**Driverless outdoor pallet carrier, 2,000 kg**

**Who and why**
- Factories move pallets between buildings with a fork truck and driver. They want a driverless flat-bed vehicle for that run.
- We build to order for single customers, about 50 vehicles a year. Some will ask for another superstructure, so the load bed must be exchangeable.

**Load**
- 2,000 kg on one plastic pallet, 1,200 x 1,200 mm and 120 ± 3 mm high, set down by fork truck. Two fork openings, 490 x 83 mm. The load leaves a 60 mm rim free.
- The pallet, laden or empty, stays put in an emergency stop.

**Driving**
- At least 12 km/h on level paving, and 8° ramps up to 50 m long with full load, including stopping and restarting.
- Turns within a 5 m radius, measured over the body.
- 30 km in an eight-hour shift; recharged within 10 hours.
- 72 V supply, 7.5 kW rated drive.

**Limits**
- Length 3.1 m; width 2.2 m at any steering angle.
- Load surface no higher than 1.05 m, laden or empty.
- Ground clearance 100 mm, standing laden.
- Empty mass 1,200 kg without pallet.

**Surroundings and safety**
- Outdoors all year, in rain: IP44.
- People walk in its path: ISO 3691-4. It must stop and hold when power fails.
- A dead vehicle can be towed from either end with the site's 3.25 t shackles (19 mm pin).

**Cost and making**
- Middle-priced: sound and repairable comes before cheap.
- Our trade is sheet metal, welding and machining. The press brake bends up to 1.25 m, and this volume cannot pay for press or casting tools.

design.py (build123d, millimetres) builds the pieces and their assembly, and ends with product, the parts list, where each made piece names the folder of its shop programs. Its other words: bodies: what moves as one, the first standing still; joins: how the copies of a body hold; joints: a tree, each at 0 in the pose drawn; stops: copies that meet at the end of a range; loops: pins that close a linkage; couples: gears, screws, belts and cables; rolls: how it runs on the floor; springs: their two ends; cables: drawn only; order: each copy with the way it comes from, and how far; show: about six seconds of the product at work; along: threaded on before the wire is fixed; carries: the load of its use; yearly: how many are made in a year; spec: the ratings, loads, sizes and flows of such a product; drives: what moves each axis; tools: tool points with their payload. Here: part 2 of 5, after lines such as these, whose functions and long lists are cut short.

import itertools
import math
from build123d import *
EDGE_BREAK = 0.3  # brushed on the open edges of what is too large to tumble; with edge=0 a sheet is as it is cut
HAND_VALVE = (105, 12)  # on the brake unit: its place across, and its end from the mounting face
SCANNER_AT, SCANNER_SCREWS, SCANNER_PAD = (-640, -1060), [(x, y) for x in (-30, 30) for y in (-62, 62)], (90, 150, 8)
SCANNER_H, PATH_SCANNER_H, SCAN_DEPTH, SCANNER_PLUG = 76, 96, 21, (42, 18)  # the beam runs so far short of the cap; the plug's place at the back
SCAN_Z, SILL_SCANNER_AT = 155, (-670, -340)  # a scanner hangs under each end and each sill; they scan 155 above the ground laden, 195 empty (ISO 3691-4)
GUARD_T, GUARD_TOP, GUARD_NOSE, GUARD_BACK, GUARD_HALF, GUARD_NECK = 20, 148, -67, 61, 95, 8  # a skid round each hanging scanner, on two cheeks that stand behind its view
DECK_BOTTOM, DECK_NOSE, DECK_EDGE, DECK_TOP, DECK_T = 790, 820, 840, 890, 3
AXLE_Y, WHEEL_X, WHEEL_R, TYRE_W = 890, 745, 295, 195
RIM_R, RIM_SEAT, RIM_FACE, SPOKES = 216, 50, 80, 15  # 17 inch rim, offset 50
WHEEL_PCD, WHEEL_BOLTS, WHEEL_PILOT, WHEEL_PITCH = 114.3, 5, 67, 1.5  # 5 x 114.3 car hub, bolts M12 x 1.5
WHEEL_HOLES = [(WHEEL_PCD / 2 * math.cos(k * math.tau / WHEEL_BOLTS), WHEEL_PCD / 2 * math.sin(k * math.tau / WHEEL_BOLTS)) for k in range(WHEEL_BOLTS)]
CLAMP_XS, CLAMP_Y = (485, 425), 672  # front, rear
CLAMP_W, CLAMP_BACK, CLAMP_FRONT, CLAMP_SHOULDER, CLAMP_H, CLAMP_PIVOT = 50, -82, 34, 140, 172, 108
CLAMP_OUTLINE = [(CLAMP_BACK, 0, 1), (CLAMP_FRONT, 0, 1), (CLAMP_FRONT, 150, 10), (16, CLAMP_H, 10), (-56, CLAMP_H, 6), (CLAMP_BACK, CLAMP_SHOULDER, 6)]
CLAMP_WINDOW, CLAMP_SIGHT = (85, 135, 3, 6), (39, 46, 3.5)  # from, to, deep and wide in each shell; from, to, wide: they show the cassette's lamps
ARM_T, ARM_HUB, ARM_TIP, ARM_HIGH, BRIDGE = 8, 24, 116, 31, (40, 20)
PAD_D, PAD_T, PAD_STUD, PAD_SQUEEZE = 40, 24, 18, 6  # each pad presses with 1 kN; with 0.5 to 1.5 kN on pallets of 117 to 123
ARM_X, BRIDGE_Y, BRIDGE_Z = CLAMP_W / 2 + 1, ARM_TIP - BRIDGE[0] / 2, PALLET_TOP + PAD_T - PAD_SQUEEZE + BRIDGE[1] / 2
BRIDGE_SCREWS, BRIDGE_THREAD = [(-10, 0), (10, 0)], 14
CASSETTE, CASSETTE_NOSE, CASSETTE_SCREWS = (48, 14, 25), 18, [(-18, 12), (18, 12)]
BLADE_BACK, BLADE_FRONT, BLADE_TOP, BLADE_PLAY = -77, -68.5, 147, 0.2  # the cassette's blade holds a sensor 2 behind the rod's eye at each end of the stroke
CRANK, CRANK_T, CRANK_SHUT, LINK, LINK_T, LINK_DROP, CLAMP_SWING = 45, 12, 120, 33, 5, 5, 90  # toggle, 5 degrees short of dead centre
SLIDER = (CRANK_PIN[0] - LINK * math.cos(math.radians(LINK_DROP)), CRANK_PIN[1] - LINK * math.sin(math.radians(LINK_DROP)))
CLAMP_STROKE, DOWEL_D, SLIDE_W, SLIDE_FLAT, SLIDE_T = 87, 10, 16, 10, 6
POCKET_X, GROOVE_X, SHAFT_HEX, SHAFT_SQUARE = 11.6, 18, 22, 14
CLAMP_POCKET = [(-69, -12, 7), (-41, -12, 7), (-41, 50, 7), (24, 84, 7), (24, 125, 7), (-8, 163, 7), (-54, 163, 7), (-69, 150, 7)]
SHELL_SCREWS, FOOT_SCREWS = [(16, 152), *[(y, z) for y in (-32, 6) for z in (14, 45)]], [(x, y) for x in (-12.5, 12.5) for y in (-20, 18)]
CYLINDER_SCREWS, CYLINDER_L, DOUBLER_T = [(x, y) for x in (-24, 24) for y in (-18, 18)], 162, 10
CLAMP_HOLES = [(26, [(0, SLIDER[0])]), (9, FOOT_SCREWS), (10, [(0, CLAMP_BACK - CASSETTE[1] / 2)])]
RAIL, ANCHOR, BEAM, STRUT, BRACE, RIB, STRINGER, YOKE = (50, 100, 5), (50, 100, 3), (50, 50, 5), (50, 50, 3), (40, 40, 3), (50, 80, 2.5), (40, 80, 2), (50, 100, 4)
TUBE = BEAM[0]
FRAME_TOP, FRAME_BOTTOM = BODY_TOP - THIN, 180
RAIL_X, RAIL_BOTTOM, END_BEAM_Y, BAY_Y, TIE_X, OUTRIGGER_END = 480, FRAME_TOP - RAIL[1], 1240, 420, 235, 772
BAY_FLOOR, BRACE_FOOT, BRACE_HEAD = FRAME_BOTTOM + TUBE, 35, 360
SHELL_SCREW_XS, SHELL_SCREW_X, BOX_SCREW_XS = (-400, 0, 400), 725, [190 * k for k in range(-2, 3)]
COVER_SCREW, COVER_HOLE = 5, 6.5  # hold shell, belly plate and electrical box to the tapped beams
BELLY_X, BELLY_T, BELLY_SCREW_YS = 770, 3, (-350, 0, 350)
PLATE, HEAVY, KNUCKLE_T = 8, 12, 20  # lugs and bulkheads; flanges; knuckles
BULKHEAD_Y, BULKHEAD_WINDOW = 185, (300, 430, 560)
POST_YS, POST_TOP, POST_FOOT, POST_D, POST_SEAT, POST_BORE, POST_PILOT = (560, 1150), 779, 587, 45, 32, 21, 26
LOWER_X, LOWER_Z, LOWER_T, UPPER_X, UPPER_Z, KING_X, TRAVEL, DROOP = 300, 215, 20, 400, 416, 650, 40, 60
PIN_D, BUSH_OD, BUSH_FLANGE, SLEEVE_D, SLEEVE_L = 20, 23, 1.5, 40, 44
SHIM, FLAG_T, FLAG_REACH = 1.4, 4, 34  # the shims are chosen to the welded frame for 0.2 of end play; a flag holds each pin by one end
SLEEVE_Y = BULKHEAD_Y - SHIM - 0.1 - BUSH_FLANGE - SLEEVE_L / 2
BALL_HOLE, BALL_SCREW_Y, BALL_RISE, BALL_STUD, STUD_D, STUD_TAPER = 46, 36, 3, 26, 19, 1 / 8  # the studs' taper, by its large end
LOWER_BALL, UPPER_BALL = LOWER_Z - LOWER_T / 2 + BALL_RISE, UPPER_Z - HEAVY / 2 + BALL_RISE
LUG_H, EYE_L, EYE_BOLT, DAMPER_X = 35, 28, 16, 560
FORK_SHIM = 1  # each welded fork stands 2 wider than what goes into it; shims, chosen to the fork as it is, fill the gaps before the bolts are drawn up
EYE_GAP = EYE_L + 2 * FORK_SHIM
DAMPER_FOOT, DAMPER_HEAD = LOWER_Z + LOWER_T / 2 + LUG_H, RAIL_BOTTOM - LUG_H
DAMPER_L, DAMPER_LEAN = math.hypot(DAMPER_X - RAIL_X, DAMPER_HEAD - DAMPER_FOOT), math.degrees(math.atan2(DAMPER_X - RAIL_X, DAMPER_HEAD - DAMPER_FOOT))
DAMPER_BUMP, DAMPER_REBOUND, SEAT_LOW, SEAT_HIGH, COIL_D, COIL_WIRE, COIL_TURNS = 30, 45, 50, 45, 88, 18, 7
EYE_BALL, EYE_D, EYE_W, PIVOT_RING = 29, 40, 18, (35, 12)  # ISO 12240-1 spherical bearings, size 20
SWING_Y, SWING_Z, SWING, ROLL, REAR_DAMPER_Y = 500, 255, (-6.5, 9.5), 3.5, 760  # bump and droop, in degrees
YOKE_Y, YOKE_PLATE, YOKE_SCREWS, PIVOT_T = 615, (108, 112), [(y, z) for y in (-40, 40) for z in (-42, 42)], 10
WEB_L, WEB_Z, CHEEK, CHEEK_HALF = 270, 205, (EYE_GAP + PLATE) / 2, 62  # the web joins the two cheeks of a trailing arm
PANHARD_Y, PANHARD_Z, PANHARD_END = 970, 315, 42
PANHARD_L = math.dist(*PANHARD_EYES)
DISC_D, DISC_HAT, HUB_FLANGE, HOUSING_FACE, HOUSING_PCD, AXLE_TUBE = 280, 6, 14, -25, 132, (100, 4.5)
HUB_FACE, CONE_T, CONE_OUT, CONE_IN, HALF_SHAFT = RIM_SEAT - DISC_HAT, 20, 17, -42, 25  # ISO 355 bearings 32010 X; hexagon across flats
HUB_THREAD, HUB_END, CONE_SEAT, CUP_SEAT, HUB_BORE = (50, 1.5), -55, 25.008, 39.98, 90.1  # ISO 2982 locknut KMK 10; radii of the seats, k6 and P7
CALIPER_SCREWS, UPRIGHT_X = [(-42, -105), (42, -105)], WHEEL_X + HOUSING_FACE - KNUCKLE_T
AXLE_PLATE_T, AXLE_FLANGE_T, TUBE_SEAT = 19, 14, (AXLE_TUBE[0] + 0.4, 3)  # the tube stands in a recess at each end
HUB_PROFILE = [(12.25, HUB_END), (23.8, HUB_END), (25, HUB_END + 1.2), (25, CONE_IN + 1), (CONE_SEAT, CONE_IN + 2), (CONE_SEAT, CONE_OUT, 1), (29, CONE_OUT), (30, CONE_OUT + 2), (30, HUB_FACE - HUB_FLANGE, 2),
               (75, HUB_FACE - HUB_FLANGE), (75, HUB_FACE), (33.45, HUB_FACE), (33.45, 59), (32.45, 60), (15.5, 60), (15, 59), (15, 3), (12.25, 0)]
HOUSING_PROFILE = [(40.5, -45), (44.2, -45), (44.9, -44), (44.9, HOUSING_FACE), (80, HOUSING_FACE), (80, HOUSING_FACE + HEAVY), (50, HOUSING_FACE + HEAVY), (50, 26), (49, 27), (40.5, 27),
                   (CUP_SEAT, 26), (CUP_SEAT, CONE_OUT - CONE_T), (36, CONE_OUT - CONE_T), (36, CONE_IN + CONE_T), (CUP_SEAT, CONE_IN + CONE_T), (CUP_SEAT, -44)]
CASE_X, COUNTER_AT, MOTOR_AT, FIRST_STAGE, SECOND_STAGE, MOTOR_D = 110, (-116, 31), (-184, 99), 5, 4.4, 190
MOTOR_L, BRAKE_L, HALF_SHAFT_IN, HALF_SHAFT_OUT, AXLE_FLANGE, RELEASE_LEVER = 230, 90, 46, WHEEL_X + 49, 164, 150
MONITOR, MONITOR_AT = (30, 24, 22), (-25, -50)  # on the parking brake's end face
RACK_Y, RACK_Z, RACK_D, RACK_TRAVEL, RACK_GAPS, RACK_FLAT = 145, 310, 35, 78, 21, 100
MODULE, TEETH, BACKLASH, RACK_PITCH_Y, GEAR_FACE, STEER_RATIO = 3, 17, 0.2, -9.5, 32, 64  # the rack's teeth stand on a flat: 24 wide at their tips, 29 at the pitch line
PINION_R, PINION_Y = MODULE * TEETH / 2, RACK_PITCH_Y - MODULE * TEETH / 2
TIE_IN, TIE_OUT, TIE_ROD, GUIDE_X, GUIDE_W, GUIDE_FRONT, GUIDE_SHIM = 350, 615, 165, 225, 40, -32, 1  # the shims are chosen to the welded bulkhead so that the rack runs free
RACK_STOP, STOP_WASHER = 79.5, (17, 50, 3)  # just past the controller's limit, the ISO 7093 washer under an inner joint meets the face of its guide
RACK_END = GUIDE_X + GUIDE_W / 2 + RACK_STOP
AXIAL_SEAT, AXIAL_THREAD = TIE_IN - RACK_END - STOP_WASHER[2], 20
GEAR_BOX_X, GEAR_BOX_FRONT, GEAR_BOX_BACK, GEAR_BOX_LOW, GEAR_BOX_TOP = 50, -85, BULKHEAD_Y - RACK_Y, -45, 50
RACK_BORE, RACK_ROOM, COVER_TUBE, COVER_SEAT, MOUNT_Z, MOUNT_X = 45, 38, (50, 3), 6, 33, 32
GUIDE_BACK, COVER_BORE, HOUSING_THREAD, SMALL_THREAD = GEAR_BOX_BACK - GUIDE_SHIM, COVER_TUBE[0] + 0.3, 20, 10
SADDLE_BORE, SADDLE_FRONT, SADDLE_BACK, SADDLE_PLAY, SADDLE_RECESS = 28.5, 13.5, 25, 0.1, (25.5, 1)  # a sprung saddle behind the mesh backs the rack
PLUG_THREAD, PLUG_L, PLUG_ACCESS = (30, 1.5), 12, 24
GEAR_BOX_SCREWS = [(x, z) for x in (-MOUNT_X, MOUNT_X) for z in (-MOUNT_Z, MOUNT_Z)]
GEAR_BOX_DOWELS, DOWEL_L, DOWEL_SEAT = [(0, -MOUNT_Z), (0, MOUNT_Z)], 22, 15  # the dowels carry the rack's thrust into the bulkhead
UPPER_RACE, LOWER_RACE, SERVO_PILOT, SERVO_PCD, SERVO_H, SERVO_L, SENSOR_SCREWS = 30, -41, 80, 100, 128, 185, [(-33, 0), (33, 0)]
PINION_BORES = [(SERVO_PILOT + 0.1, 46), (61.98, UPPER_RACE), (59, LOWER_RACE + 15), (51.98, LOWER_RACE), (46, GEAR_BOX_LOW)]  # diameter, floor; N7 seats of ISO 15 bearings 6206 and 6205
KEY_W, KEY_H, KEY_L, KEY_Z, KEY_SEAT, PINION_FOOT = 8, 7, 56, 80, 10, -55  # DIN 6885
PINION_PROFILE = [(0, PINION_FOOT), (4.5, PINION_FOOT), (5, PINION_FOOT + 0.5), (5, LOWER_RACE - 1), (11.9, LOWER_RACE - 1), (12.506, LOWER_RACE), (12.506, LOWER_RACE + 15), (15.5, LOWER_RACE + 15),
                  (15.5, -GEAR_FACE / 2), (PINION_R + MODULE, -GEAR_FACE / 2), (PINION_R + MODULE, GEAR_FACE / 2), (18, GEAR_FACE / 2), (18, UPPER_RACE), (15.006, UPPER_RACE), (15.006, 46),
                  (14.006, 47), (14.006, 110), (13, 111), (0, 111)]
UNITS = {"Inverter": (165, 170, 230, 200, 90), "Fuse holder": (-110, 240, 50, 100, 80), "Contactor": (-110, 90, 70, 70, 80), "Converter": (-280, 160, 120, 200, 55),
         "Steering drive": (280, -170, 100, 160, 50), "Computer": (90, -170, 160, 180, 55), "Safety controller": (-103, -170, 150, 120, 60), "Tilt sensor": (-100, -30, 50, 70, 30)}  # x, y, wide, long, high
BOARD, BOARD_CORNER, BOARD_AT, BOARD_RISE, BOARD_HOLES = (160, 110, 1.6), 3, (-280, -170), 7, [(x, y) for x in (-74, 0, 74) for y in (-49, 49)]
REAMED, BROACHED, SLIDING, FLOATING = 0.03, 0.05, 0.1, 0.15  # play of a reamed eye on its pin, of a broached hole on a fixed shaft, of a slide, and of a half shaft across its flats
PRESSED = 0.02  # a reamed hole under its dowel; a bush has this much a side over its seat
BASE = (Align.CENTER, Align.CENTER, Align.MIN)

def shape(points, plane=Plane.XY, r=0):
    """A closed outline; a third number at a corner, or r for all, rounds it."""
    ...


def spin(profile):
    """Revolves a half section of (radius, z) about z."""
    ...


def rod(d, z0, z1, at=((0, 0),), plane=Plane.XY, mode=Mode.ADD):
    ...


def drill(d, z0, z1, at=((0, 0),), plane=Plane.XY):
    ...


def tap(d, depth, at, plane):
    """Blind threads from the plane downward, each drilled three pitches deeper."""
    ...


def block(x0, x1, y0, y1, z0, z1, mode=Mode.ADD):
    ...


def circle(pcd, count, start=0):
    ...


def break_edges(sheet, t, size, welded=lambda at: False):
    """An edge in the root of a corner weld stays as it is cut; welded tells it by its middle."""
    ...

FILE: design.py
def make_clamp_doubler():
    with BuildPart() as plate:
        extrude(shape([(-45, -115, 10), (45, -115, 10), (45, CLAMP_Y - POST_YS[0] - RIB[0] / 2), (-45, CLAMP_Y - POST_YS[0] - RIB[0] / 2)]), DOUBLER_T)
        for d, at in CLAMP_HOLES:
            drill(d, 0, DOUBLER_T, at)
        drill(6, 0, DOUBLER_T, [(x, SLIDER[0] + y) for x, y in CYLINDER_SCREWS])
    return plate.part


BELLY_SCREWS = [(s * RAIL_X, y) for s in (1, -1) for y in BELLY_SCREW_YS]


def make_belly_plate(edge=EDGE_BREAK):
    """Two corners are cut away, so that it comes down past the sill scanners' guards."""
    x, y, end = SILL_SCANNER_AT[0] + GUARD_BACK + 8, SILL_SCANNER_AT[1] + GUARD_HALF + 8, BAY_Y + TUBE / 2
    half = [(-BELLY_X, y), (x, y), (x, -end), (BELLY_X, -end)]
    with BuildPart() as plate:
        extrude(shape([*half, *[(-u, -v) for u, v in half]], r=10), BELLY_T)
        break_edges(plate, BELLY_T, edge)
        drill(COVER_HOLE, 0, BELLY_T, BELLY_SCREWS)
    return plate.part


def make_scanner_pad():
    with BuildPart() as pad:
        with BuildSketch():
            RectangleRounded(*SCANNER_PAD[:2], 8)
        extrude(amount=SCANNER_PAD[2])
        drill(5, 0, SCANNER_PAD[2], SCANNER_SCREWS)
    return pad.part


def make_scanner_bracket():
    """The same plate in steel, for the scanners that hang on the frame."""
    return make_scanner_pad()


def make_scanner_guard():
    """Takes a kerb or a stone that lies under the beam; the scanner goes up through it, and its cap ends 6 above the underside."""
    with BuildPart() as guard:
        extrude(shape([(GUARD_NOSE, -GUARD_HALF, 35), (GUARD_BACK, -GUARD_HALF, 6), (GUARD_BACK, GUARD_HALF, 6), (GUARD_NOSE, GUARD_HALF, 35)]), GUARD_T)
        with BuildSketch():
            RectangleRounded(*SCANNER_PAD[:2], 8)
        extrude(amount=GUARD_T, mode=Mode.SUBTRACT)
    return guard.part


SILL_SCANNER_Z, PATH_SCANNER_Z = (SCAN_Z - SCAN_DEPTH + high for high in (SCANNER_H, PATH_SCANNER_H))


def guard_cheek(head):
    """Two of them carry a guard, and the scanner's bracket between them; x runs back from the scanner's axis, y is the height above the floor."""
    with BuildPart() as cheek:
        extrude(shape([(GUARD_NECK, GUARD_TOP), (GUARD_BACK, GUARD_TOP), *head, (GUARD_NECK, FRAME_BOTTOM, 8)]), HEAVY / 2, both=True)
    return cheek.part


def make_path_cheek():
    """Hooked over a tow beam."""
    face, top = -SCANNER_PAD[0] / 2, PATH_SCANNER_Z + SCANNER_PAD[2] + 6
    return guard_cheek([(GUARD_BACK, top, 20), (face - 30, top, 6), (face - 30, BAY_FLOOR), (face, BAY_FLOOR), (face, FRAME_BOTTOM + 2 * STRUT[2])])


def make_sill_cheek():
    """Reaches over the belly plate to the face of a bay sill."""
    nose, face, low, top = -SCANNER_PAD[0] / 2, -SILL_SCANNER_AT[0] - RAIL_X - TUBE / 2, FRAME_BOTTOM + 6, BAY_FLOOR - 6
    return guard_cheek([(GUARD_BACK, low, 6), (face, low), (face, top), (nose, top, 6), (nose, SILL_SCANNER_Z - 6, 6)])


# ---- Suspension

def wishbone(reach, t, outer, inner, edge):
    """A flat arm with its pivot line along y; outer and inner are half of each edge, from the leg toward the ball joint."""
    root, a, b = SLEEVE_D / 2, SLEEVE_Y - 19, SLEEVE_Y + 19
    half = [*inner[::-1], (root, a), (root, b), *outer, (reach + 12, 56, 20), (reach + 37, 18, 20)]
    with BuildPart() as arm:
        extrude(shape([*half, *[(p[0], -p[1], *p[2:]) for p in half[::-1]]]), t / 2, both=True)
        break_edges(arm, t, edge)
        drill(BALL_HOLE, -t, t, [(reach, 0)])
        drill(11, -t, t, [(reach, BALL_SCREW_Y), (reach, -BALL_SCREW_Y)])
    return arm.part


def make_lower_wishbone(edge=EDGE_BREAK):
    """Its waist lets the rod end's stud and nut pass at full lock and full droop."""
    return wishbone(KING_X - LOWER_X, LOWER_T, [(55, SLEEVE_Y + 19, 40), (208, 62, 50)], [(45, SLEEVE_Y - 19, 20), (168, 30, 30)], edge)


def make_upper_wishbone(edge=EDGE_BREAK):
    """The coil spring stands between its legs, and comes nearest at full droop."""
    return wishbone(KING_X - UPPER_X, HEAVY, [(45, SLEEVE_Y + 19, 30), (195, 72, 60)], [(36, SLEEVE_Y - 19, 15), (197, 36, 25)], edge)


SLEEVE_PROFILE = [(BUSH_OD / 2 + 0.8, -SLEEVE_L / 2), (SLEEVE_D / 2, -SLEEVE_L / 2), (SLEEVE_D / 2, SLEEVE_L / 2), (BUSH_OD / 2 + 0.8, SLEEVE_L / 2),
                  (BUSH_OD / 2, SLEEVE_L / 2 - 0.8), (BUSH_OD / 2, 0.8 - SLEEVE_L / 2)]


def make_pivot_sleeve():
    with BuildPart() as sleeve:
        spin(SLEEVE_PROFILE)
    return sleeve.part


def make_pivot_bush():
    return ring([(10.03, 0), (15, 0), (15, BUSH_FLANGE), (10.03, BUSH_FLANGE)], [(10.03, -20), (11, -20), (BUSH_OD / 2 + PRESSED, -19), (BUSH_OD / 2 + PRESSED, 0), (10.03, 0)])


def make_clamp_bush():
    return ring([(10.02, 0), (15, 0), (15, BUSH_FLANGE), (10.02, BUSH_FLANGE)], [(10.02, -10), (11, -10), (BUSH_OD / 2 + PRESSED, -9), (BUSH_OD / 2 + PRESSED, 0), (10.02, 0)])


def ring(*profiles):
    with BuildPart() as part:
        for profile in profiles:
            spin(profile)
    return part.part


def band(inner, outer, z0, z1):
    """The half section of a plain ring, by its diameters."""
    return [(inner / 2, z0), (outer / 2, z0), (outer / 2, z1), (inner / 2, z1)]


WISHBONE_PIN, PIN_THREAD, PIN_LEAD = 2 * (BULKHEAD_Y + PLATE) + 5, 26, (1, 3)


def make_wishbone_pin():
    r, (narrow, long) = PIN_D / 2, PIN_LEAD
    with BuildPart() as pin:
        spin([(0, -WISHBONE_PIN), (r - narrow, -WISHBONE_PIN), (r, long - WISHBONE_PIN), (r, 0), (0, 0)])
        tap(12, PIN_THREAD, [(0, 0)], Plane.XY)
    return pin.part


def make_pin_flag():
    with BuildPart() as flag:
        extrude(shape([(-17, -16, 14), (17, -16, 14), (10, FLAG_REACH + 11, 8), (-10, FLAG_REACH + 11, 8)]), FLAG_T)
        drill(13, 0, FLAG_T)
        drill(9, 0, FLAG_T, [(0, FLAG_REACH)])
    return flag.part


def make_pivot_shim():
    return ring(band(PIN_D + 0.1, 28, 0, SHIM))


HOUSING_SCREWS = circle(HOUSING_PCD, 4, 45)
CALIPER_EAR = [(-125, 62, 15), (-125, -62, 15)]
HUB_PLATE_HOLES = HOUSING_SCREWS + [(y, x) for x, y in CALIPER_SCREWS]


def hub_plate(outline, t):
    """A plate that takes a hub housing and its caliper; x runs rearward, y up."""
    with BuildPart() as plate:
        extrude(shape(outline + CALIPER_EAR), t / 2, both=True)
        drill(HUB_BORE, -t, t)
        drill(13, -t, t, HUB_PLATE_HOLES)
    return plate.part


def make_upright():
    low, high = LOWER_BALL - BALL_STUD - KNUCKLE_T - PLATE - WHEEL_R, UPPER_BALL - BALL_STUD + PLATE - WHEEL_R
    return hub_plate([(-68, low, 10), (68, low, 10), (120, -45, 20), (120, 5, 20), (68, high, 10), (-68, high, 10)], KNUCKLE_T)


def make_axle_plate():
    """Its recess for the tube lies toward -z."""
    with BuildPart() as plate:
        add(hub_plate([(-40, -74, 40), (74, -74, 40), (74, 74, 40), (-40, 74, 40)], AXLE_PLATE_T))
        drill(TUBE_SEAT[0], -AXLE_PLATE_T, TUBE_SEAT[1] - AXLE_PLATE_T / 2)
    return plate.part


def stud_seat():
    """The taper for a ball stud, wide toward +z."""
    Cone((STUD_D - KNUCKLE_T * STUD_TAPER) / 2, STUD_D / 2, KNUCKLE_T, mode=Mode.SUBTRACT)


def make_knuckle_lug():
    with BuildPart() as lug:
        extrude(shape([(UPRIGHT_X - KING_X, -58), (UPRIGHT_X - KING_X, 58), (-26, 18, 22), (-26, -18, 22)]), KNUCKLE_T / 2, both=True)
        stud_seat()
    return lug.part


def make_steering_arm():
    """About the tie rod's stud; it leans in toward the middle of the rear axle (Ackermann)."""
    root = UPRIGHT_X - TIE_OUT
    with BuildPart() as arm:
        extrude(shape([(root, 52 - RACK_Y), (root, 112 - RACK_Y), (12, 24, 22), (-24, 24, 20), (-24, -16, 20)]), KNUCKLE_T / 2, both=True)
        stud_seat()
    return arm.part


def make_right_steering_arm():
    with BuildPart() as arm:
        mirror(make_steering_arm(), Plane.YZ)
    return arm.part


def make_trailing_plate(edge=EDGE_BREAK):
    """One cheek of a trailing arm, about the line of the pivot; x runs rearward, y up."""
    axle, eye, yoke = (AXLE_Y - SWING_Y, WHEEL_R - SWING_Z), (REAR_DAMPER_Y - SWING_Y, DAMPER_HEAD - DAMPER_L - SWING_Z), YOKE_Y - SWING_Y
    (x, y), tail, neck = axle, PANHARD_Y + 32 - SWING_Y, eye[1] + 26
    with BuildPart() as plate:
        extrude(shape([(yoke - 37, CHEEK_HALF, 12), (yoke - 37, -CHEEK_HALF, 12), (x + 25, -CHEEK_HALF, 60), (tail, y - 10, 15), (tail, y + 68, 20), (x - 55, y + 68, 55), (x - 66, neck, 8),
                       (yoke + 65, neck, 30), (yoke + 37, CHEEK_HALF, 12)]), PLATE / 2, both=True)
        break_edges(plate, PLATE, edge)
        drill(EYE_BOLT + 0.3, -PLATE, PLATE, [eye])
        drill(TUBE_SEAT[0], -PLATE, PLATE, [axle])
        with BuildSketch(), Locations((yoke, 0)):
            RectangleRounded(YOKE[0] + 0.4, YOKE[1] + 0.4, 2 * YOKE[2])
        extrude(amount=PLATE, both=True, mode=Mode.SUBTRACT)
    return plate.part


def make_trailing_web():
    with BuildPart() as web:
        Box(EYE_GAP, WEB_L, PLATE)
    return web.part


def make_yoke_flange():
    with BuildPart() as flange:
        with BuildSketch():
            RectangleRounded(*YOKE_PLATE, 12)
        extrude(amount=HEAVY / 2, both=True)
        drill(13, -HEAVY, HEAVY, YOKE_SCREWS)
    return flange.part


def make_yoke_shim():
    with BuildPart() as shim:
        with BuildSketch():
            RectangleRounded(*YOKE_PLATE, 12)
        extrude(amount=FORK_SHIM)
        drill(13, 0, FORK_SHIM, YOKE_SCREWS)
    return shim.part


def make_pivot_eye():
    """Half of the ball's seat, about the ball; two of them lie face to face between the yoke's flanges."""
    yoke, (w, h) = YOKE_Y - SWING_Y, YOKE_PLATE
    with BuildPart() as plate:
        extrude(shape([(-30, -22, 20), (yoke - w / 2, -h / 2, 12), (yoke + w / 2, -h / 2, 12), (yoke + w / 2, h / 2, 12), (yoke - w / 2, h / 2, 12), (-30, 22, 20)]), PIVOT_T)
        drill(EYE_BALL + 2, 0, PIVOT_T)
        drill(PIVOT_RING[0], 0, PIVOT_RING[1] / 2)
        drill(13, 0, PIVOT_T, [(yoke + x, y) for x, y in YOKE_SCREWS])
    return plate.part


def make_eye_ball():
    """The ball of a spherical bearing, with the two chamfered sleeves that fit it to an M16 bolt."""
    end = EYE_L / 2
    with BuildPart() as ball:
        Sphere(EYE_BALL / 2)
        spin([(0, -end), (9.7, -end), (10, 0.3 - end), (10, end - 0.3), (9.7, end), (0, end)])
        drill(EYE_BOLT + 0.1, -EYE_L, EYE_L)
    return ball.part


def make_eye_shim():
    return ring(band(EYE_BOLT + 0.1, 22, 0, FORK_SHIM))


def ball_eye(plane=Plane.XY):
    """An eye with the outer ring of a spherical bearing in it."""
    rod(EYE_D, -EYE_W / 2, EYE_W / 2, plane=plane)
    Sphere(EYE_BALL / 2 + 0.05, mode=Mode.SUBTRACT)
    for side in (plane, -plane):
        drill(EYE_BALL + 0.5, PIVOT_RING[1] / 2, EYE_W, plane=side)


def make_pivot_ring():
    with BuildPart() as outer:
        Cylinder(PIVOT_RING[0] / 2, PIVOT_RING[1])
        Sphere(EYE_BALL / 2 + 0.05, mode=Mode.SUBTRACT)
    return outer.part


def make_panhard_end():
    with BuildPart() as end:
        rod(16, 17, PANHARD_END + 24, plane=Plane.YZ)
        ball_eye()
    return end.part


PANHARD_ROD = round(PANHARD_L) - 2 * PANHARD_END


def make_panhard_rod():
    return tapped_bar(PANHARD_ROD, 16)


AXLE_TUBE_IN, AXLE_PLATE_X = CASE_X + AXLE_FLANGE_T - TUBE_SEAT[1], WHEEL_X + HOUSING_FACE - AXLE_PLATE_T
AXLE_TUBE_L = AXLE_PLATE_X + TUBE_SEAT[1] - AXLE_TUBE_IN


def make_axle_tube():
    return ring(band(AXLE_TUBE[0] - 2 * AXLE_TUBE[1], AXLE_TUBE[0], 0, AXLE_TUBE_L))


CASE_SCREWS, CASE_DOWEL, CASE_DOWEL_SEAT = circle(HOUSING_PCD, 6, 30), circle(HOUSING_PCD, 6)[1], 12


def make_axle_flange():
    with BuildPart() as flange:
        spin(band(HUB_BORE, AXLE_FLANGE, 0, AXLE_FLANGE_T))
        Box(AXLE_FLANGE - 16, AXLE_FLANGE, 2 * AXLE_FLANGE_T, mode=Mode.INTERSECT)  # flats to grip
        drill(TUBE_SEAT[0], AXLE_FLANGE_T - TUBE_SEAT[1], AXLE_FLANGE_T)
        drill(13, 0, AXLE_FLANGE_T, CASE_SCREWS)
        drill(DOWEL_D + REAMED, 0, AXLE_FLANGE_T, [CASE_DOWEL])
    return flange.part


def hexagon(flats, z0, z1, mode=Mode.ADD):
    extrude(shape(circle(flats / math.cos(math.pi / 6), 6), Plane.XY.offset(z0)), z1 - z0, mode=mode)


HALF_SHAFT_L, HALF_SHAFT_GROUND = HALF_SHAFT_OUT - HALF_SHAFT_IN, HALF_SHAFT - FLOATING


def make_half_shaft():
    """Its flats are ground from end to end, to float in the hexagons of hub and side gear; cones in these lead its ends in."""
    with BuildPart() as shaft:
        hexagon(HALF_SHAFT_GROUND, 0, HALF_SHAFT_L)
    return shaft.part


def make_hub():
    with BuildPart() as hub:
        spin(HUB_PROFILE)
        hexagon(HALF_SHAFT, HUB_END, 3, Mode.SUBTRACT)
        drill(12, HUB_FACE - HUB_FLANGE, HUB_FACE, WHEEL_HOLES)
    return hub.part


def make_hub_housing():
    with BuildPart() as housing:
        spin(HOUSING_PROFILE)
        drill(12, HOUSING_FACE, HOUSING_FACE + HEAVY, HOUSING_SCREWS)
    return housing.part


def make_bearing_cup():
    return ring([(34.2, 0), (38.5, 0), (40, 1.5), (40, 15.5), (38.2, 15.5)])


def make_bearing_cone():
    """Inner ring with its set of rollers."""
    return ring([(25, 1), (28.5, 1), (28.5, 3), (34.4, 1), (38, 15), (31, 17.5), (31, CONE_T), (26.2, CONE_T), (25, CONE_T - 1.2)])


def make_hub_seal():
    return ring([(30, 1), (32, 3), (32, 6), (38, 6), (38, 0), (40, 0), (40, 8), (30, 8)])


def make_hub_nut():
    with BuildPart() as nut:
        spin([(25, -13), (34, -13), (34, -3), (30.5, 0), (25, 0)])
        with PolarLocations(34, 4):
            Box(6, 6, 26, mode=Mode.SUBTRACT)
    return nut.part


def make_hub_plug():
    return ring([(0, 0), (15.05, 0), (15.05, 7), (13.5, 7), (13.5, 1.5), (0, 1.5)])


def make_sensor_cap():
    # its springy skirt is 0.4 over the seat when free; it stands here as pressed in
    return ring([(38.5, 5), (40.03, 5), (40.03, 0), (43, 0), (43, -3), (38, -16), (8, -16), (8, -22), (0, -22), (0, -13.5), (36, -13.5), (38.5, -3)])


def make_speed_magnet():
    """Sits in a front hub's hexagon and turns 1.5 before the sensor."""
    with BuildPart() as carrier:
        hexagon(HALF_SHAFT - SLIDING, 0, 10)
        rod(34, -2, 0)
    return carrier.part


def make_brake_disc():
    bore = WHEEL_PILOT / 2 + 0.05
    with BuildPart() as disc:
        spin([(bore, HUB_FACE), (80, HUB_FACE), (80, 6), (DISC_D / 2, 6), (DISC_D / 2, 18), (87, 18), (87, RIM_SEAT, 3), (bore, RIM_SEAT)])
        drill(13, HUB_FACE, RIM_SEAT, WHEEL_HOLES)
    return disc.part


def make_caliper():
    with BuildPart() as caliper:
        extrude(shape([(-56, -92, 6), (-62, -150, 16), (-30, -170, 30), (30, -170, 30), (62, -150, 16), (56, -92, 6)], Plane.XY.offset(-21)), 65)
        rod(44, HOUSING_FACE + 1, -21, [(0, -135)])
        rod(26, HOUSING_FACE, -21, CALIPER_SCREWS)
        drill(DISC_D + 6, 5.7, 18.3)
        drill(12, HOUSING_FACE, -6, CALIPER_SCREWS)
    return caliper.part


def ball_seat(d):
    """Hollows a socket for a ball at the origin whose stud leaves toward -z."""
    Sphere(d / 2 + 0.05, mode=Mode.SUBTRACT)
    with Locations((0, 0, -0.7 * d)):
        Cone(0.62 * d, 0.36 * d, 0.42 * d, align=BASE, mode=Mode.SUBTRACT)


def make_ball_socket():
    with BuildPart() as socket:
        spin([(0, -15), (22, -15), (22, 20, 5), (0, 20)])
        extrude(shape([(-26, -14, 20), (-9, -48, 9), (9, -48, 9), (26, -14, 20), (26, 14, 20), (9, 48, 9), (-9, 48, 9), (-26, 14, 20)], Plane.XY.offset(-BALL_RISE)), -12)
        drill(10, -15, -BALL_RISE, [(0, BALL_SCREW_Y), (0, -BALL_SCREW_Y)])
        ball_seat(30)
    return socket.part


STUD_TAPER_END, STUD_END = 2 - BALL_STUD - KNUCKLE_T, -BALL_STUD - KNUCKLE_T - 22


def make_ball_stud():
    # without its boot
    radius = lambda z: (STUD_D + (z + BALL_STUD) * STUD_TAPER) / 2
    with BuildPart() as stud:
        Sphere(15)
        spin([(0, STUD_END), (8, STUD_END), (8, STUD_TAPER_END), *[(radius(z), z) for z in (STUD_TAPER_END, 2 - BALL_STUD)], (8, 7 - BALL_STUD), (8, 0), (0, 0)])
    return stud.part


def make_rod_end():
    with BuildPart() as end:
        spin([(0, -13), (20, -13), (20, 19, 6), (0, 19)])
        rod(20, -33, -15, plane=Plane.YZ)
        rod(14, -75, -33, plane=Plane.YZ)
        ball_seat(30)
    return end.part


def make_axial_socket():
    with BuildPart() as socket:
        hexagon(36, -9, AXIAL_SEAT)
        rod(16, 0, AXIAL_SEAT + AXIAL_THREAD)
        ball_seat(26)
    return socket.part


def make_rack_stop_washer():
    bore, outside, t = STOP_WASHER
    return ring(band(bore, outside, 0, t))


def make_axial_stud():
    with BuildPart() as stud:
        Sphere(13)
        rod(12, -35, 0)
        rod(14, -75, -35)
    return stud.part


TIE_HEX, TIE_THREAD = 22, 30


def tapped_bar(length, d):
    with BuildPart() as bar:
        hexagon(TIE_HEX, -length / 2, length / 2)
        for face in (Plane.XY, -Plane.XY):
            tap(d, TIE_THREAD, [(0, 0)], face.offset(length / 2))
    return bar.part


def make_tie_rod():
    return tapped_bar(TIE_ROD, 14)


PISTON_Z = 128


def make_damper_body():
    """About its eye; the piston meets the bump and rebound stops inside."""
    top = PISTON_Z + DAMPER_REBOUND + 6
    with BuildPart() as body:
        spin([(0, 15), (8, 15), (10, 32), (26, 38), (26, SEAT_LOW - 6), (55, SEAT_LOW - 6), (55, SEAT_LOW), (34, SEAT_LOW), (34, SEAT_LOW + 6), (26, SEAT_LOW + 8), (26, top + 25), (0, top + 25)])
        ball_eye(Plane.XZ)
        drill(44, PISTON_Z - DAMPER_BUMP - 6, top)
        drill(20.1, top, top + 25)
    return body.part


def make_damper_rod():
    piston = PISTON_Z - DAMPER_L
    with BuildPart() as part:
        spin([(0, -15), (8, -15), (10, 8 - SEAT_HIGH), (55, 5 - SEAT_HIGH), (55, -SEAT_HIGH), (34, -SEAT_HIGH), (34, -SEAT_HIGH - 6), (22, -SEAT_HIGH - 8), (18, -SEAT_HIGH - 30), (10, -SEAT_HIGH - 30),
              (10, piston + 6), (21.95, piston + 6), (21.95, piston - 6), (0, piston - 6)])
        ball_eye(Plane.XZ)
    return part.part


COIL_L = DAMPER_L - SEAT_LOW - SEAT_HIGH


def make_coil_spring():
    """As it stands at the laden ride height, with its ends ground flat."""
    with BuildPart() as coil:
        path = Edge.make_helix(COIL_L / COIL_TURNS, COIL_L, COIL_D / 2)
        with BuildSketch(Plane(path @ 0, z_dir=path % 0)):
            Circle(COIL_WIRE / 2)
        sweep(path=path, is_frenet=True)
        block(-COIL_D, COIL_D, -COIL_D, COIL_D, 0, COIL_L, Mode.INTERSECT)
    return coil.part


# ---- Transaxle: x along the axle; its gears stand as their pitch circles

SECOND_CENTRES, FIRST_CENTRES = math.hypot(*COUNTER_AT), math.dist(COUNTER_AT, MOTOR_AT)
FINAL_PINION, INPUT_PINION = 2 * SECOND_CENTRES / (1 + SECOND_STAGE), 2 * FIRST_CENTRES / (1 + FIRST_STAGE)


def make_gear_case():
    lobes = [((0, 0), FINAL_PINION * SECOND_STAGE), (COUNTER_AT, INPUT_PINION * FIRST_STAGE), (MOTOR_AT, MOTOR_D - 70)]
    with BuildPart() as case:
        for at, d in lobes:
            rod(d + 30, -70, 70, [at], Plane.YZ)
        rod(AXLE_FLANGE, -CASE_X, CASE_X, plane=Plane.YZ)
        rod(90, -CASE_X - 6, CASE_X + 6, plane=Plane.YZ)
        rod(MOTOR_D, 58, 70, [MOTOR_AT], Plane.YZ)
        rod(18, 0, 128, [(0, 40)])  # breather
        for at, d in lobes:
            drill(d + 12, -58, 58, [at], Plane.YZ)
        drill(60.1, -80, 80, plane=Plane.YZ)
        drill(44.1, -CASE_X - 6, CASE_X + 6, plane=Plane.YZ)
        drill(30.1, -66, 66, [COUNTER_AT], Plane.YZ)
        drill(28.1, 0, 70, [MOTOR_AT], Plane.YZ)
        for face in (Plane.YZ, -Plane.YZ):
            drill(12, CASE_X - 24, CASE_X, CASE_SCREWS, face)
        for s in (1, -1):
            drill(DOWEL_D - PRESSED, *sorted((s * (CASE_X - CASE_DOWEL_SEAT), s * CASE_X)), [(s * CASE_DOWEL[0], CASE_DOWEL[1])], Plane.YZ)
    return case.part


def make_differential():
    crown = FINAL_PINION * SECOND_STAGE - 0.5
    with BuildPart() as cage:
        spin([(22.05, -79.9), (30, -79.9), (30, -45), (58, -35), (58, -30), (crown / 2, -30), (crown / 2, 0), (58, 0), (58, 20), (45, 28), (30, 28), (30, 79.9), (22.05, 79.9),
              (22.05, 20.1), (42, 20.1), (42, -20.1), (22.05, -20.1)])
        block(-45, 45, -8, 8, -3.9, 3.9)  # cross pin, between the side gears
    return cage.part


def make_side_gear():
    with BuildPart() as gear:
        spin([(0, 4), (32, 4), (41, 12), (41, 20), (22, 20), (22, CASE_X + 6), (0, CASE_X + 6)])
        hexagon(HALF_SHAFT, HALF_SHAFT_IN - 0.5, CASE_X + 6, Mode.SUBTRACT)
        with Locations((0, 0, CASE_X - 4)):
            Cone(12, 19, 10, align=BASE, mode=Mode.SUBTRACT)  # leads the half shaft in
    return gear.part


def make_countershaft():
    return ring(band(0, 30, -65.9, 65.9), band(0, FINAL_PINION - 0.5, -32, 2), band(0, INPUT_PINION * FIRST_STAGE - 0.5, 32, 55))


def make_motor_stator():
    """Finned case with the winding, from the flange; the terminal box faces -y."""
    with BuildPart() as stator:
        spin([(14.05, 0), (MOTOR_D / 2, 0), (MOTOR_D / 2, 14), (82, 14), (82, 216), (MOTOR_D / 2 - 4, 216), (MOTOR_D / 2 - 4, MOTOR_L), (14.05, MOTOR_L), (14.05, 212), (46, 212), (46, 18), (14.05, 18)])
        with Locations((0, 0, 14)), PolarLocations(87, 20):
            Box(12, 4, 202, align=BASE)
        block(-40, 40, -125, -78, 35, 205)
    return stator.part


def make_motor_rotor():
    return ring(band(0, 28, -15, MOTOR_L + BRAKE_L + 17), band(0, INPUT_PINION - 0.5, -40, -14), band(0, 90, 18.1, 211.9))


def make_parking_brake():
    """The lever of its hand release stands toward -x."""
    with BuildPart() as brake:
        spin([(14.5, 0), (85, 0), (85, 14), (80, 14), (80, BRAKE_L, 5), (14.5, BRAKE_L)])
        block(-RELEASE_LEVER, -70, -6, 6, BRAKE_L - 22, BRAKE_L - 10)
    return brake.part


def make_release_monitor():
    """The brake's sealed switch: it is shut only while the springs press the armature on the disc."""
    with BuildPart() as switch:
        with BuildSketch():
            RectangleRounded(*MONITOR[:2], 3)
        extrude(amount=MONITOR[2])
    return switch.part


def make_motor_encoder():
    return ring([(14.5, 0), (34, 0), (34, 26, 3), (0, 26), (0, 19), (14.5, 19)])


# ---- Steering gear

PLUG_SEAT = GEAR_BOX_BACK - SADDLE_BACK + 2


def make_gear_housing():
    with BuildPart() as housing:
        block(-GEAR_BOX_X, GEAR_BOX_X, GEAR_BOX_FRONT, GEAR_BOX_BACK, GEAR_BOX_LOW, GEAR_BOX_TOP)
        for d, floor in PINION_BORES:
            drill(d, floor, GEAR_BOX_TOP, [(0, PINION_Y)])
        drill(RACK_ROOM, -GEAR_BOX_X, GEAR_BOX_X, plane=Plane.YZ)
        for face in (Plane.YZ, -Plane.YZ):
            drill(COVER_BORE, GEAR_BOX_X - COVER_SEAT, GEAR_BOX_X, plane=face)
        tap(8, HOUSING_THREAD, circle(SERVO_PCD, 4, 45), Plane((0, PINION_Y, GEAR_BOX_TOP)))
        tap(4, SMALL_THREAD, SENSOR_SCREWS, -Plane((0, PINION_Y, GEAR_BOX_LOW)))
        back = Plane.XZ.offset(-GEAR_BOX_BACK).reverse()
        tap(10, HOUSING_THREAD, GEAR_BOX_SCREWS, back)
        drill(DOWEL_D - PRESSED, -DOWEL_SEAT, 0, GEAR_BOX_DOWELS, back)
        drill(DOWEL_D - 0.2, -DOWEL_SEAT - 3, 0, GEAR_BOX_DOWELS, back)
        drill(SADDLE_BORE, -GEAR_BOX_BACK, 0, plane=back)
        drill(PLUG_THREAD[0], -PLUG_SEAT, 0, plane=back)
    return housing.part


def make_rack_saddle():
    """About the rack's axis; z points at the plug."""
    with BuildPart() as saddle:
        rod(SADDLE_BORE - SLIDING, SADDLE_FRONT, SADDLE_BACK)
        drill(RACK_D, -RACK_D, RACK_D, plane=Plane.YZ)
        drill(SADDLE_RECESS[0], SADDLE_BACK - SADDLE_RECESS[1], SADDLE_BACK)
    return saddle.part


def make_saddle_spring():
    """As it stands pressed between saddle and plug."""
    t, high = 0.9, SADDLE_RECESS[1] + SADDLE_PLAY
    return ring([(12.5, 0), (12.5, t), (6.1, high), (6.1, high - t)])


def make_saddle_plug():
    with BuildPart() as plug:
        rod(PLUG_THREAD[0], 0, PLUG_L)
        hexagon(14, 4, PLUG_L, Mode.SUBTRACT)
    return plug.part

def make_rack_guide():
    with BuildPart() as guide:
        block(-GUIDE_W / 2, GUIDE_W / 2, GUIDE_FRONT, GUIDE_BACK, GEAR_BOX_LOW, -GEAR_BOX_LOW)
        drill(RACK_BORE, -GUIDE_W, GUIDE_W, plane=Plane.YZ)
        drill(COVER_BORE, -GUIDE_W, COVER_SEAT - GUIDE_W / 2, plane=Plane.YZ)
        tap(10, HOUSING_THREAD, [(0, MOUNT_Z), (0, -MOUNT_Z)], Plane.XZ.offset(-GUIDE_BACK).reverse())
    return guide.part


def make_guide_shim():
    with BuildPart() as shim:
        with BuildSketch():
            RectangleRounded(GUIDE_W, -2 * GEAR_BOX_LOW, 3)
        extrude(amount=GUIDE_SHIM)
        drill(11, 0, GUIDE_SHIM, [(0, MOUNT_Z), (0, -MOUNT_Z)])
    return shim.part


COVER_L = GUIDE_X - GUIDE_W / 2 - GEAR_BOX_X + 2 * COVER_SEAT - 0.4


def make_rack_cover():
    return ring(band(COVER_TUBE[0] - 2 * COVER_TUBE[1], COVER_TUBE[0], -COVER_L / 2, COVER_L / 2))


def make_rack_bush():
    return ring(band(RACK_D + 0.02, RACK_BORE + 2 * PRESSED, 0, 20))


def make_rack_wiper():
    return ring([(RACK_GROUND / 2, 5), (19.5, 3), (19.5, 0), (RACK_BORE / 2, 0), (RACK_BORE / 2, 7), (RACK_GROUND / 2, 7)])


RACK_GROUND, RACK_THREAD, RACK_LEAD = RACK_D - 0.06, 24, 1.5


def make_rack():
    flank, root, tip = math.tan(math.radians(20)), RACK_PITCH_Y + 1.25 * MODULE, RACK_PITCH_Y - MODULE
    wide = lambda y: math.pi * MODULE / 4 + (RACK_PITCH_Y - y) * flank
    with BuildPart() as rack:
        rod(RACK_GROUND, -RACK_END, RACK_END, plane=Plane.YZ)
        chamfer(rack.edges().filter_by(GeomType.CIRCLE), RACK_LEAD)
        block(-RACK_FLAT, RACK_FLAT, -RACK_D, tip, -RACK_D, RACK_D, Mode.SUBTRACT)
        gap = extrude(shape([(-wide(root), root), (wide(root), root), (wide(tip), tip), (-wide(tip), tip)]), RACK_D, both=True, mode=Mode.PRIVATE)
        with GridLocations(math.pi * MODULE, 0, RACK_GAPS, 1):
            add(gap, mode=Mode.SUBTRACT)
        for face in (Plane.YZ, -Plane.YZ):
            tap(16, RACK_THREAD, [(0, 0)], face.offset(RACK_END))
    return rack.part


def make_pinion():
    base, root, tip = PINION_R * math.cos(math.radians(20)), PINION_R - 1.25 * MODULE, PINION_R + MODULE + 0.2
    involute = lambda r: math.sqrt(max(r * r - base * base, 0)) / base - math.acos(min(base / r, 1))
    half_gap = lambda r: (math.pi * MODULE / 2 + BACKLASH) / (2 * PINION_R) - involute(PINION_R) + involute(r)
    flank = lambda r, s: (r * math.cos(half_gap(r)), s * r * math.sin(half_gap(r)))
    radii = [base + (tip - base) * (k / 5) ** 1.5 for k in range(6)]
    with BuildPart() as pinion:
        spin(PINION_PROFILE)
        with BuildSketch(mode=Mode.PRIVATE) as space:
            with BuildLine():
                for s in (1, -1):
                    Spline(*[flank(r, s) for r in radii])
                Polyline(flank(base, 1), flank(root, 1), flank(root, -1), flank(base, -1))
                Polyline(flank(tip, 1), (tip + 1, 0), flank(tip, -1))
            make_face()
        gap = extrude(space.sketch, GEAR_FACE / 2, both=True, mode=Mode.PRIVATE)
        with PolarLocations(0, TEETH, 180 / TEETH):
            add(gap, mode=Mode.SUBTRACT)
        extrude(keyseat(), KEY_H, mode=Mode.SUBTRACT)
    return pinion.part


def keyseat():
    with BuildSketch(Plane.YZ.offset(KEY_SEAT)) as seat:
        with Locations((0, KEY_Z)):
            SlotOverall(KEY_L, KEY_W, rotation=90)
    return seat.sketch


def make_pinion_key():
    with BuildPart() as key:
        with BuildSketch(Plane.YZ):
            SlotOverall(KEY_L, KEY_W, rotation=90)
        extrude(amount=KEY_H)
    return key.part


def make_upper_bearing_inner():
    return ring(band(30, 40.3, 0, 16))


def make_upper_bearing_outer():
    return ring(band(52, 62, 0, 16), band(40.4, 52, 0.3, 15.7))


def make_lower_bearing_inner():
    return ring(band(25, 33.6, 0, 15))


def make_lower_bearing_outer():
    return ring(band(44, 52, 0, 15), band(33.7, 44, 0.3, 14.7))


def make_servo_gearbox():
    """Planetary gearbox, from its flange; the pilot holds the pinion's upper bearing down."""
    with BuildPart() as gearbox:
        with BuildSketch():
            RectangleRounded(90, 90, 8)
        extrude(amount=10)
        spin([(27, -4), (SERVO_PILOT / 2, -4), (SERVO_PILOT / 2, SERVO_H), (27, SERVO_H)])
        with Locations((0, 0, SERVO_H - 14)):
            Box(80, 80, 14, rotation=(0, 0, 45), align=BASE)
        rod(56, 0, 66)
        drill(45.1, 0, 66)
        drill(68, 66, 110)
        drill(46, 110, SERVO_H)
        drill(9, 0, 10, circle(SERVO_PCD, 4, 45))
    return gearbox.part


def make_servo_output():
    """Hollow output shaft with the planet carriers."""
    with BuildPart() as output:
        spin([(14, 0), (22.5, 0), (22.5, 66.1), (33, 66.1), (33, 109.9), (7, 109.9), (7, 76), (0, 76), (0, 62), (14, 62)])
        block(0, KEY_SEAT + KEY_H + 0.3, -KEY_W / 2, KEY_W / 2, 0, 62, Mode.SUBTRACT)
    return output.part


def make_servo_stator():
    with BuildPart() as stator:
        with BuildSketch() as section:
            Rectangle(80, 80)
            chamfer(section.vertices(), 10)
        extrude(amount=SERVO_L)  # winding, then holding brake
        rod(66, SERVO_L, SERVO_L + 30)  # encoder
        block(38, 58, -14, 14, 105, 135)  # plug
        drill(19.1, 0, SERVO_L + 15)
        drill(45, 15, 130)
    return stator.part


def make_servo_rotor():
    return ring(band(0, 13, -50, -16), band(0, 19, -16, SERVO_L + 13), band(0, 44, 15.1, 129.9))


def make_angle_sensor():
    with BuildPart() as sensor:
        with BuildSketch():
            SlotOverall(80, 22)
            Circle(27)
        extrude(amount=4)
        rod(48, 0, 24)
        drill(16, 0, 14.5)
        drill(4.5, 0, 4, SENSOR_SCREWS)
    return sensor.part


def make_angle_magnet():
    """A cap on the pinion's stub; it turns 1.5 before the sensor's chip."""
    return ring([(0, -3), (7, -3), (7, 8), (5.02, 8), (5.02, 0), (0, 0)])


def make_brake_unit():
    """Motor, ball screw and tandem master cylinder with its reservoir and accumulator, from the mounting face; y is up."""
    with BuildPart() as unit:
        block(-50, 50, -48, 48, 0, 100)
        rod(84, -160, -50, [(0, 50)], Plane.YZ)
        rod(44, 50, 160, [(0, 50)], Plane.YZ)
        block(65, 150, 18, 75, 25, 75)
        rod(30, -87, -75, [(108, 50)], Plane.XZ)
        rod(70, 48, 118, [(0, 50)], Plane.XZ)
        rod(14, HAND_VALVE[1], 32, [(HAND_VALVE[0], 0)])  # hand valve, pulled through the bulkhead's window
        drill(10, 0, 22, GEAR_BOX_SCREWS)
    return unit.part


# ---- Pallet clamps

def clamp_shell(side):
    """One half of the clamp's body, from the parting plane toward side along x."""
    face = Plane.YZ
    span = lambda x: sorted((0, side * x))
    with BuildPart() as shell:
        extrude(shape(CLAMP_OUTLINE, face), CLAMP_W / 2, (side, 0, 0))
        extrude(shape(CLAMP_POCKET, face), POCKET_X, (side, 0, 0), mode=Mode.SUBTRACT)
        extrude(slide_track(), GROOVE_X, (side, 0, 0), mode=Mode.SUBTRACT)
        for outline, deep in cassette_room().values():
            extrude(shape(outline, face, 3), deep, (side, 0, 0), mode=Mode.SUBTRACT)
        drill(BUSH_OD, *span(CLAMP_W), [(0, CLAMP_PIVOT)], face)
        if side > 0:
            drill(5.5, 0, CLAMP_W, SHELL_SCREWS, face)
            drill(9.5, SHELL_SEAT, CLAMP_W, SHELL_SCREWS, face)
        else:
            drill(5, -CLAMP_W, 0, SHELL_SCREWS, face)
        tap(8, HOUSING_THREAD, [(x, -y) for x, y in FOOT_SCREWS if x * side > 0], Plane.XY.rotated((180, 0, 0)))
        tap(4, SMALL_THREAD, [p for p in CASSETTE_SCREWS if p[0] * side > 0], Plane.XZ.offset(-CLAMP_BACK))
    return shell.part


SHELL_SEAT = CLAMP_W / 2 - 6


def cassette_room():
    """The channel for the cassette's blade inside the back wall, and the three ways out of it: outline and depth of each."""
    wall, inside, out, wide = BLADE_BACK - BLADE_PLAY, BLADE_FRONT + 9, CLAMP_BACK - 12, CLAMP_WINDOW[3]
    through = lambda low, high: [(out, low), (inside, low), (inside, high), (out, high)]
    return {"blade's channel": ([(wall, -12), (inside, -12), (inside, BLADE_TOP + 3), (BLADE_FRONT, BLADE_TOP + 3), (wall, BLADE_TOP - 8)], wide), "window": (through(*CLAMP_WINDOW[:2]), wide),
            "sight hole": (through(*CLAMP_SIGHT[:2]), CLAMP_SIGHT[2]), "cassette's neck": (through(-12, CASSETTE[2] + BLADE_PLAY), wide)}


def slide_track():
    with BuildSketch(Plane.YZ) as track:
        with Locations((SLIDER[0], SLIDER[1] - CLAMP_STROKE / 2)):
            SlotCenterToCenter(CLAMP_STROKE + SLIDE_FLAT + 2, SLIDE_W + SLIDING, rotation=90)
    return track.sketch


def make_clamp_cover():
    return clamp_shell(1)


def make_clamp_body():
    return clamp_shell(-1)


SHAFT_END, SHAFT_MID = ARM_X + ARM_T, POCKET_X - BUSH_FLANGE - 0.1
JOURNAL = PIN_D - 0.03


def make_clamp_shaft():
    with BuildPart() as shaft:
        hexagon(SHAFT_HEX, -SHAFT_MID, SHAFT_MID)
        rod(JOURNAL, -ARM_X, ARM_X)
        Box(SHAFT_SQUARE, SHAFT_SQUARE, 2 * SHAFT_END)
    return shaft.part


def make_clamp_crank():
    with BuildPart() as crank:
        extrude(shape([(-20, -23, 18), (CRANK + 11, -9, 8.5), (CRANK + 11, 9, 8.5), (-20, 23, 18)]), CRANK_T / 2, both=True)
        hexagon(SHAFT_HEX + BROACHED, -CRANK_T, CRANK_T, Mode.SUBTRACT)
        drill(DOWEL_D - PRESSED, -CRANK_T, CRANK_T, [(CRANK, 0)])
    return crank.part


def make_toggle_link():
    with BuildPart() as link:
        with BuildSketch():
            SlotCenterPoint((LINK / 2, 0), (0, 0), 20)
        extrude(amount=LINK_T / 2, both=True)
        drill(DOWEL_D + REAMED, -LINK_T, LINK_T, [(0, 0), (LINK, 0)])
    return link.part


def make_slide_block():
    """Takes the toggle's side thrust to the greased track; a jig keeps its flats along the rod while it is pressed on."""
    with BuildPart() as slide:
        with BuildSketch():
            SlotCenterToCenter(SLIDE_FLAT, SLIDE_W)
        extrude(amount=SLIDE_T / 2, both=True)
        drill(DOWEL_D - PRESSED, -SLIDE_T, SLIDE_T)
    return slide.part


def dowel(length):
    r = DOWEL_D / 2
    return ring([(0, 0), (r - 0.4, 0), (r, 1), (r, length - 1), (r - 0.4, length), (0, length)])


def make_arm_cheek():
    high = BRIDGE_Z + BRIDGE[1] / 2 - CLAMP_PIVOT
    low = high - ARM_HIGH
    with BuildPart() as cheek:
        extrude(shape([(-ARM_HUB, -ARM_HUB, 22), (ARM_HUB, -ARM_HUB, 22), (ARM_HUB + 12, low, 12), (ARM_TIP, low, 2), (ARM_TIP, high, 3), (4, high, 14), (-ARM_HUB, 14, 20)]), ARM_T / 2, both=True)
        Box(SHAFT_SQUARE + BROACHED, SHAFT_SQUARE + BROACHED, ARM_T, mode=Mode.SUBTRACT)
        drill(6.6, -ARM_T, ARM_T, [(BRIDGE_Y + y, BRIDGE_Z - CLAMP_PIVOT) for y, _ in BRIDGE_SCREWS])
    return cheek.part


def make_arm_bridge():
    with BuildPart() as bridge:
        Box(*BRIDGE, 2 * ARM_X)
        for face in (Plane.XY, -Plane.XY):
            tap(6, BRIDGE_THREAD, BRIDGE_SCREWS, face.offset(ARM_X))
        drill(8, -BRIDGE[1], BRIDGE[1], plane=Plane.XZ)
    return bridge.part


def make_clamp_pad():
    """At its free height."""
    return ring([(0, 0), (PAD_D / 2, 0, 2), (PAD_D / 2, PAD_T), (4, PAD_T), (4, PAD_T + PAD_STUD), (0, PAD_T + PAD_STUD)])


def make_sensor_cassette():
    """The plug box at the clamp's foot, and the blade that reaches up inside with the two sensors and their lamps."""
    (w, d, h), (low, high, deep, wide) = CASSETTE, CLAMP_WINDOW
    blade = [(CLAMP_BACK, 0), (BLADE_FRONT, 0), (BLADE_FRONT, BLADE_TOP), (BLADE_BACK, BLADE_TOP - 10), (BLADE_BACK, high - BLADE_PLAY), (CLAMP_BACK + deep, high - BLADE_PLAY),
             (CLAMP_BACK + deep, low + BLADE_PLAY), (BLADE_BACK, low + BLADE_PLAY), (BLADE_BACK, h), (CLAMP_BACK, h)]
    with BuildPart() as cassette:
        extrude(shape([(-w / 2, 0), (-w / 2, -d, 3), (w / 2, -d, 3), (w / 2, 0)]), h)
        extrude(shape([(y - CLAMP_BACK, z) for y, z in blade], Plane.YZ), wide - BLADE_PLAY, both=True)
        rod(9.4, -CASSETTE_NOSE, 0, [(0, -d / 2)])  # takes the lead through the deck
        drill(4.5, 0, d, CASSETTE_SCREWS, Plane.XZ)
    return cassette.part


CYLINDER_TOP, CYLINDER_SOCKET, CYLINDER_SOCKET_ZS = -DECK_T - DOUBLER_T, 31, (-82, -117)
ROD_FOOT = CYLINDER_TOP - SLIDER[1] - 45


def make_clamp_cylinder():
    """Electric cylinder with its motor alongside, hanging from its flange."""
    with BuildPart() as cylinder:
        block(-32, 32, -26, 26, -8, 0)
        block(-17, 17, -17, 17, -CYLINDER_L, 0)
        block(-17, 17, -62, 0, -CYLINDER_L, 22 - CYLINDER_L)
        rod(42, 10 - CYLINDER_L, -60, [(0, -41)])
        rod(16, -CYLINDER_SOCKET, 0, [(-41, z) for z in CYLINDER_SOCKET_ZS], Plane.YZ)  # keyed sockets for the cassette's lead and the vehicle's
        drill(16.1, -35, 0)
        drill(26.1, -45 - CLAMP_STROKE, -35)
        drill(6.6, -8, 0, CYLINDER_SCREWS)
    return cylinder.part


def make_clamp_rod():
    with BuildPart() as part:
        rod(22, -CRANK_T / 2, CRANK_T / 2, plane=Plane.YZ)
        block(-CRANK_T / 2, CRANK_T / 2, -5, 5, -24, 0)
        rod(16, ROD_FOOT, -24)
        rod(26, ROD_FOOT, ROD_FOOT + 10)
        drill(DOWEL_D, -CRANK_T, CRANK_T, plane=Plane.YZ)
    return part.part


# ---- Electrical box: z is measured from its floor

def unit_screws(name):
    _, _, w, l, _ = UNITS[name]
    return [(s * (w / 2 + 9), v) for s in (1, -1) for v in ((l / 2 - 15, 15 - l / 2) if w > 200 else (0,))]


FEET = {name: [(UNITS[name][0] + x, UNITS[name][1] + y) for x, y in unit_screws(name)] for name in UNITS}
SINK_SCREWS, UNIT_SCREWS = FEET["Inverter"], [p for name in UNITS if name != "Inverter" for p in FEET[name]]
BOARD_SCREWS = [(BOARD_AT[0] + x, BOARD_AT[1] + y) for x, y in BOARD_HOLES]
LID_SCREWS = [(x, y) for y in (-BAY_Y, BAY_Y) for x in BOX_SCREW_XS]
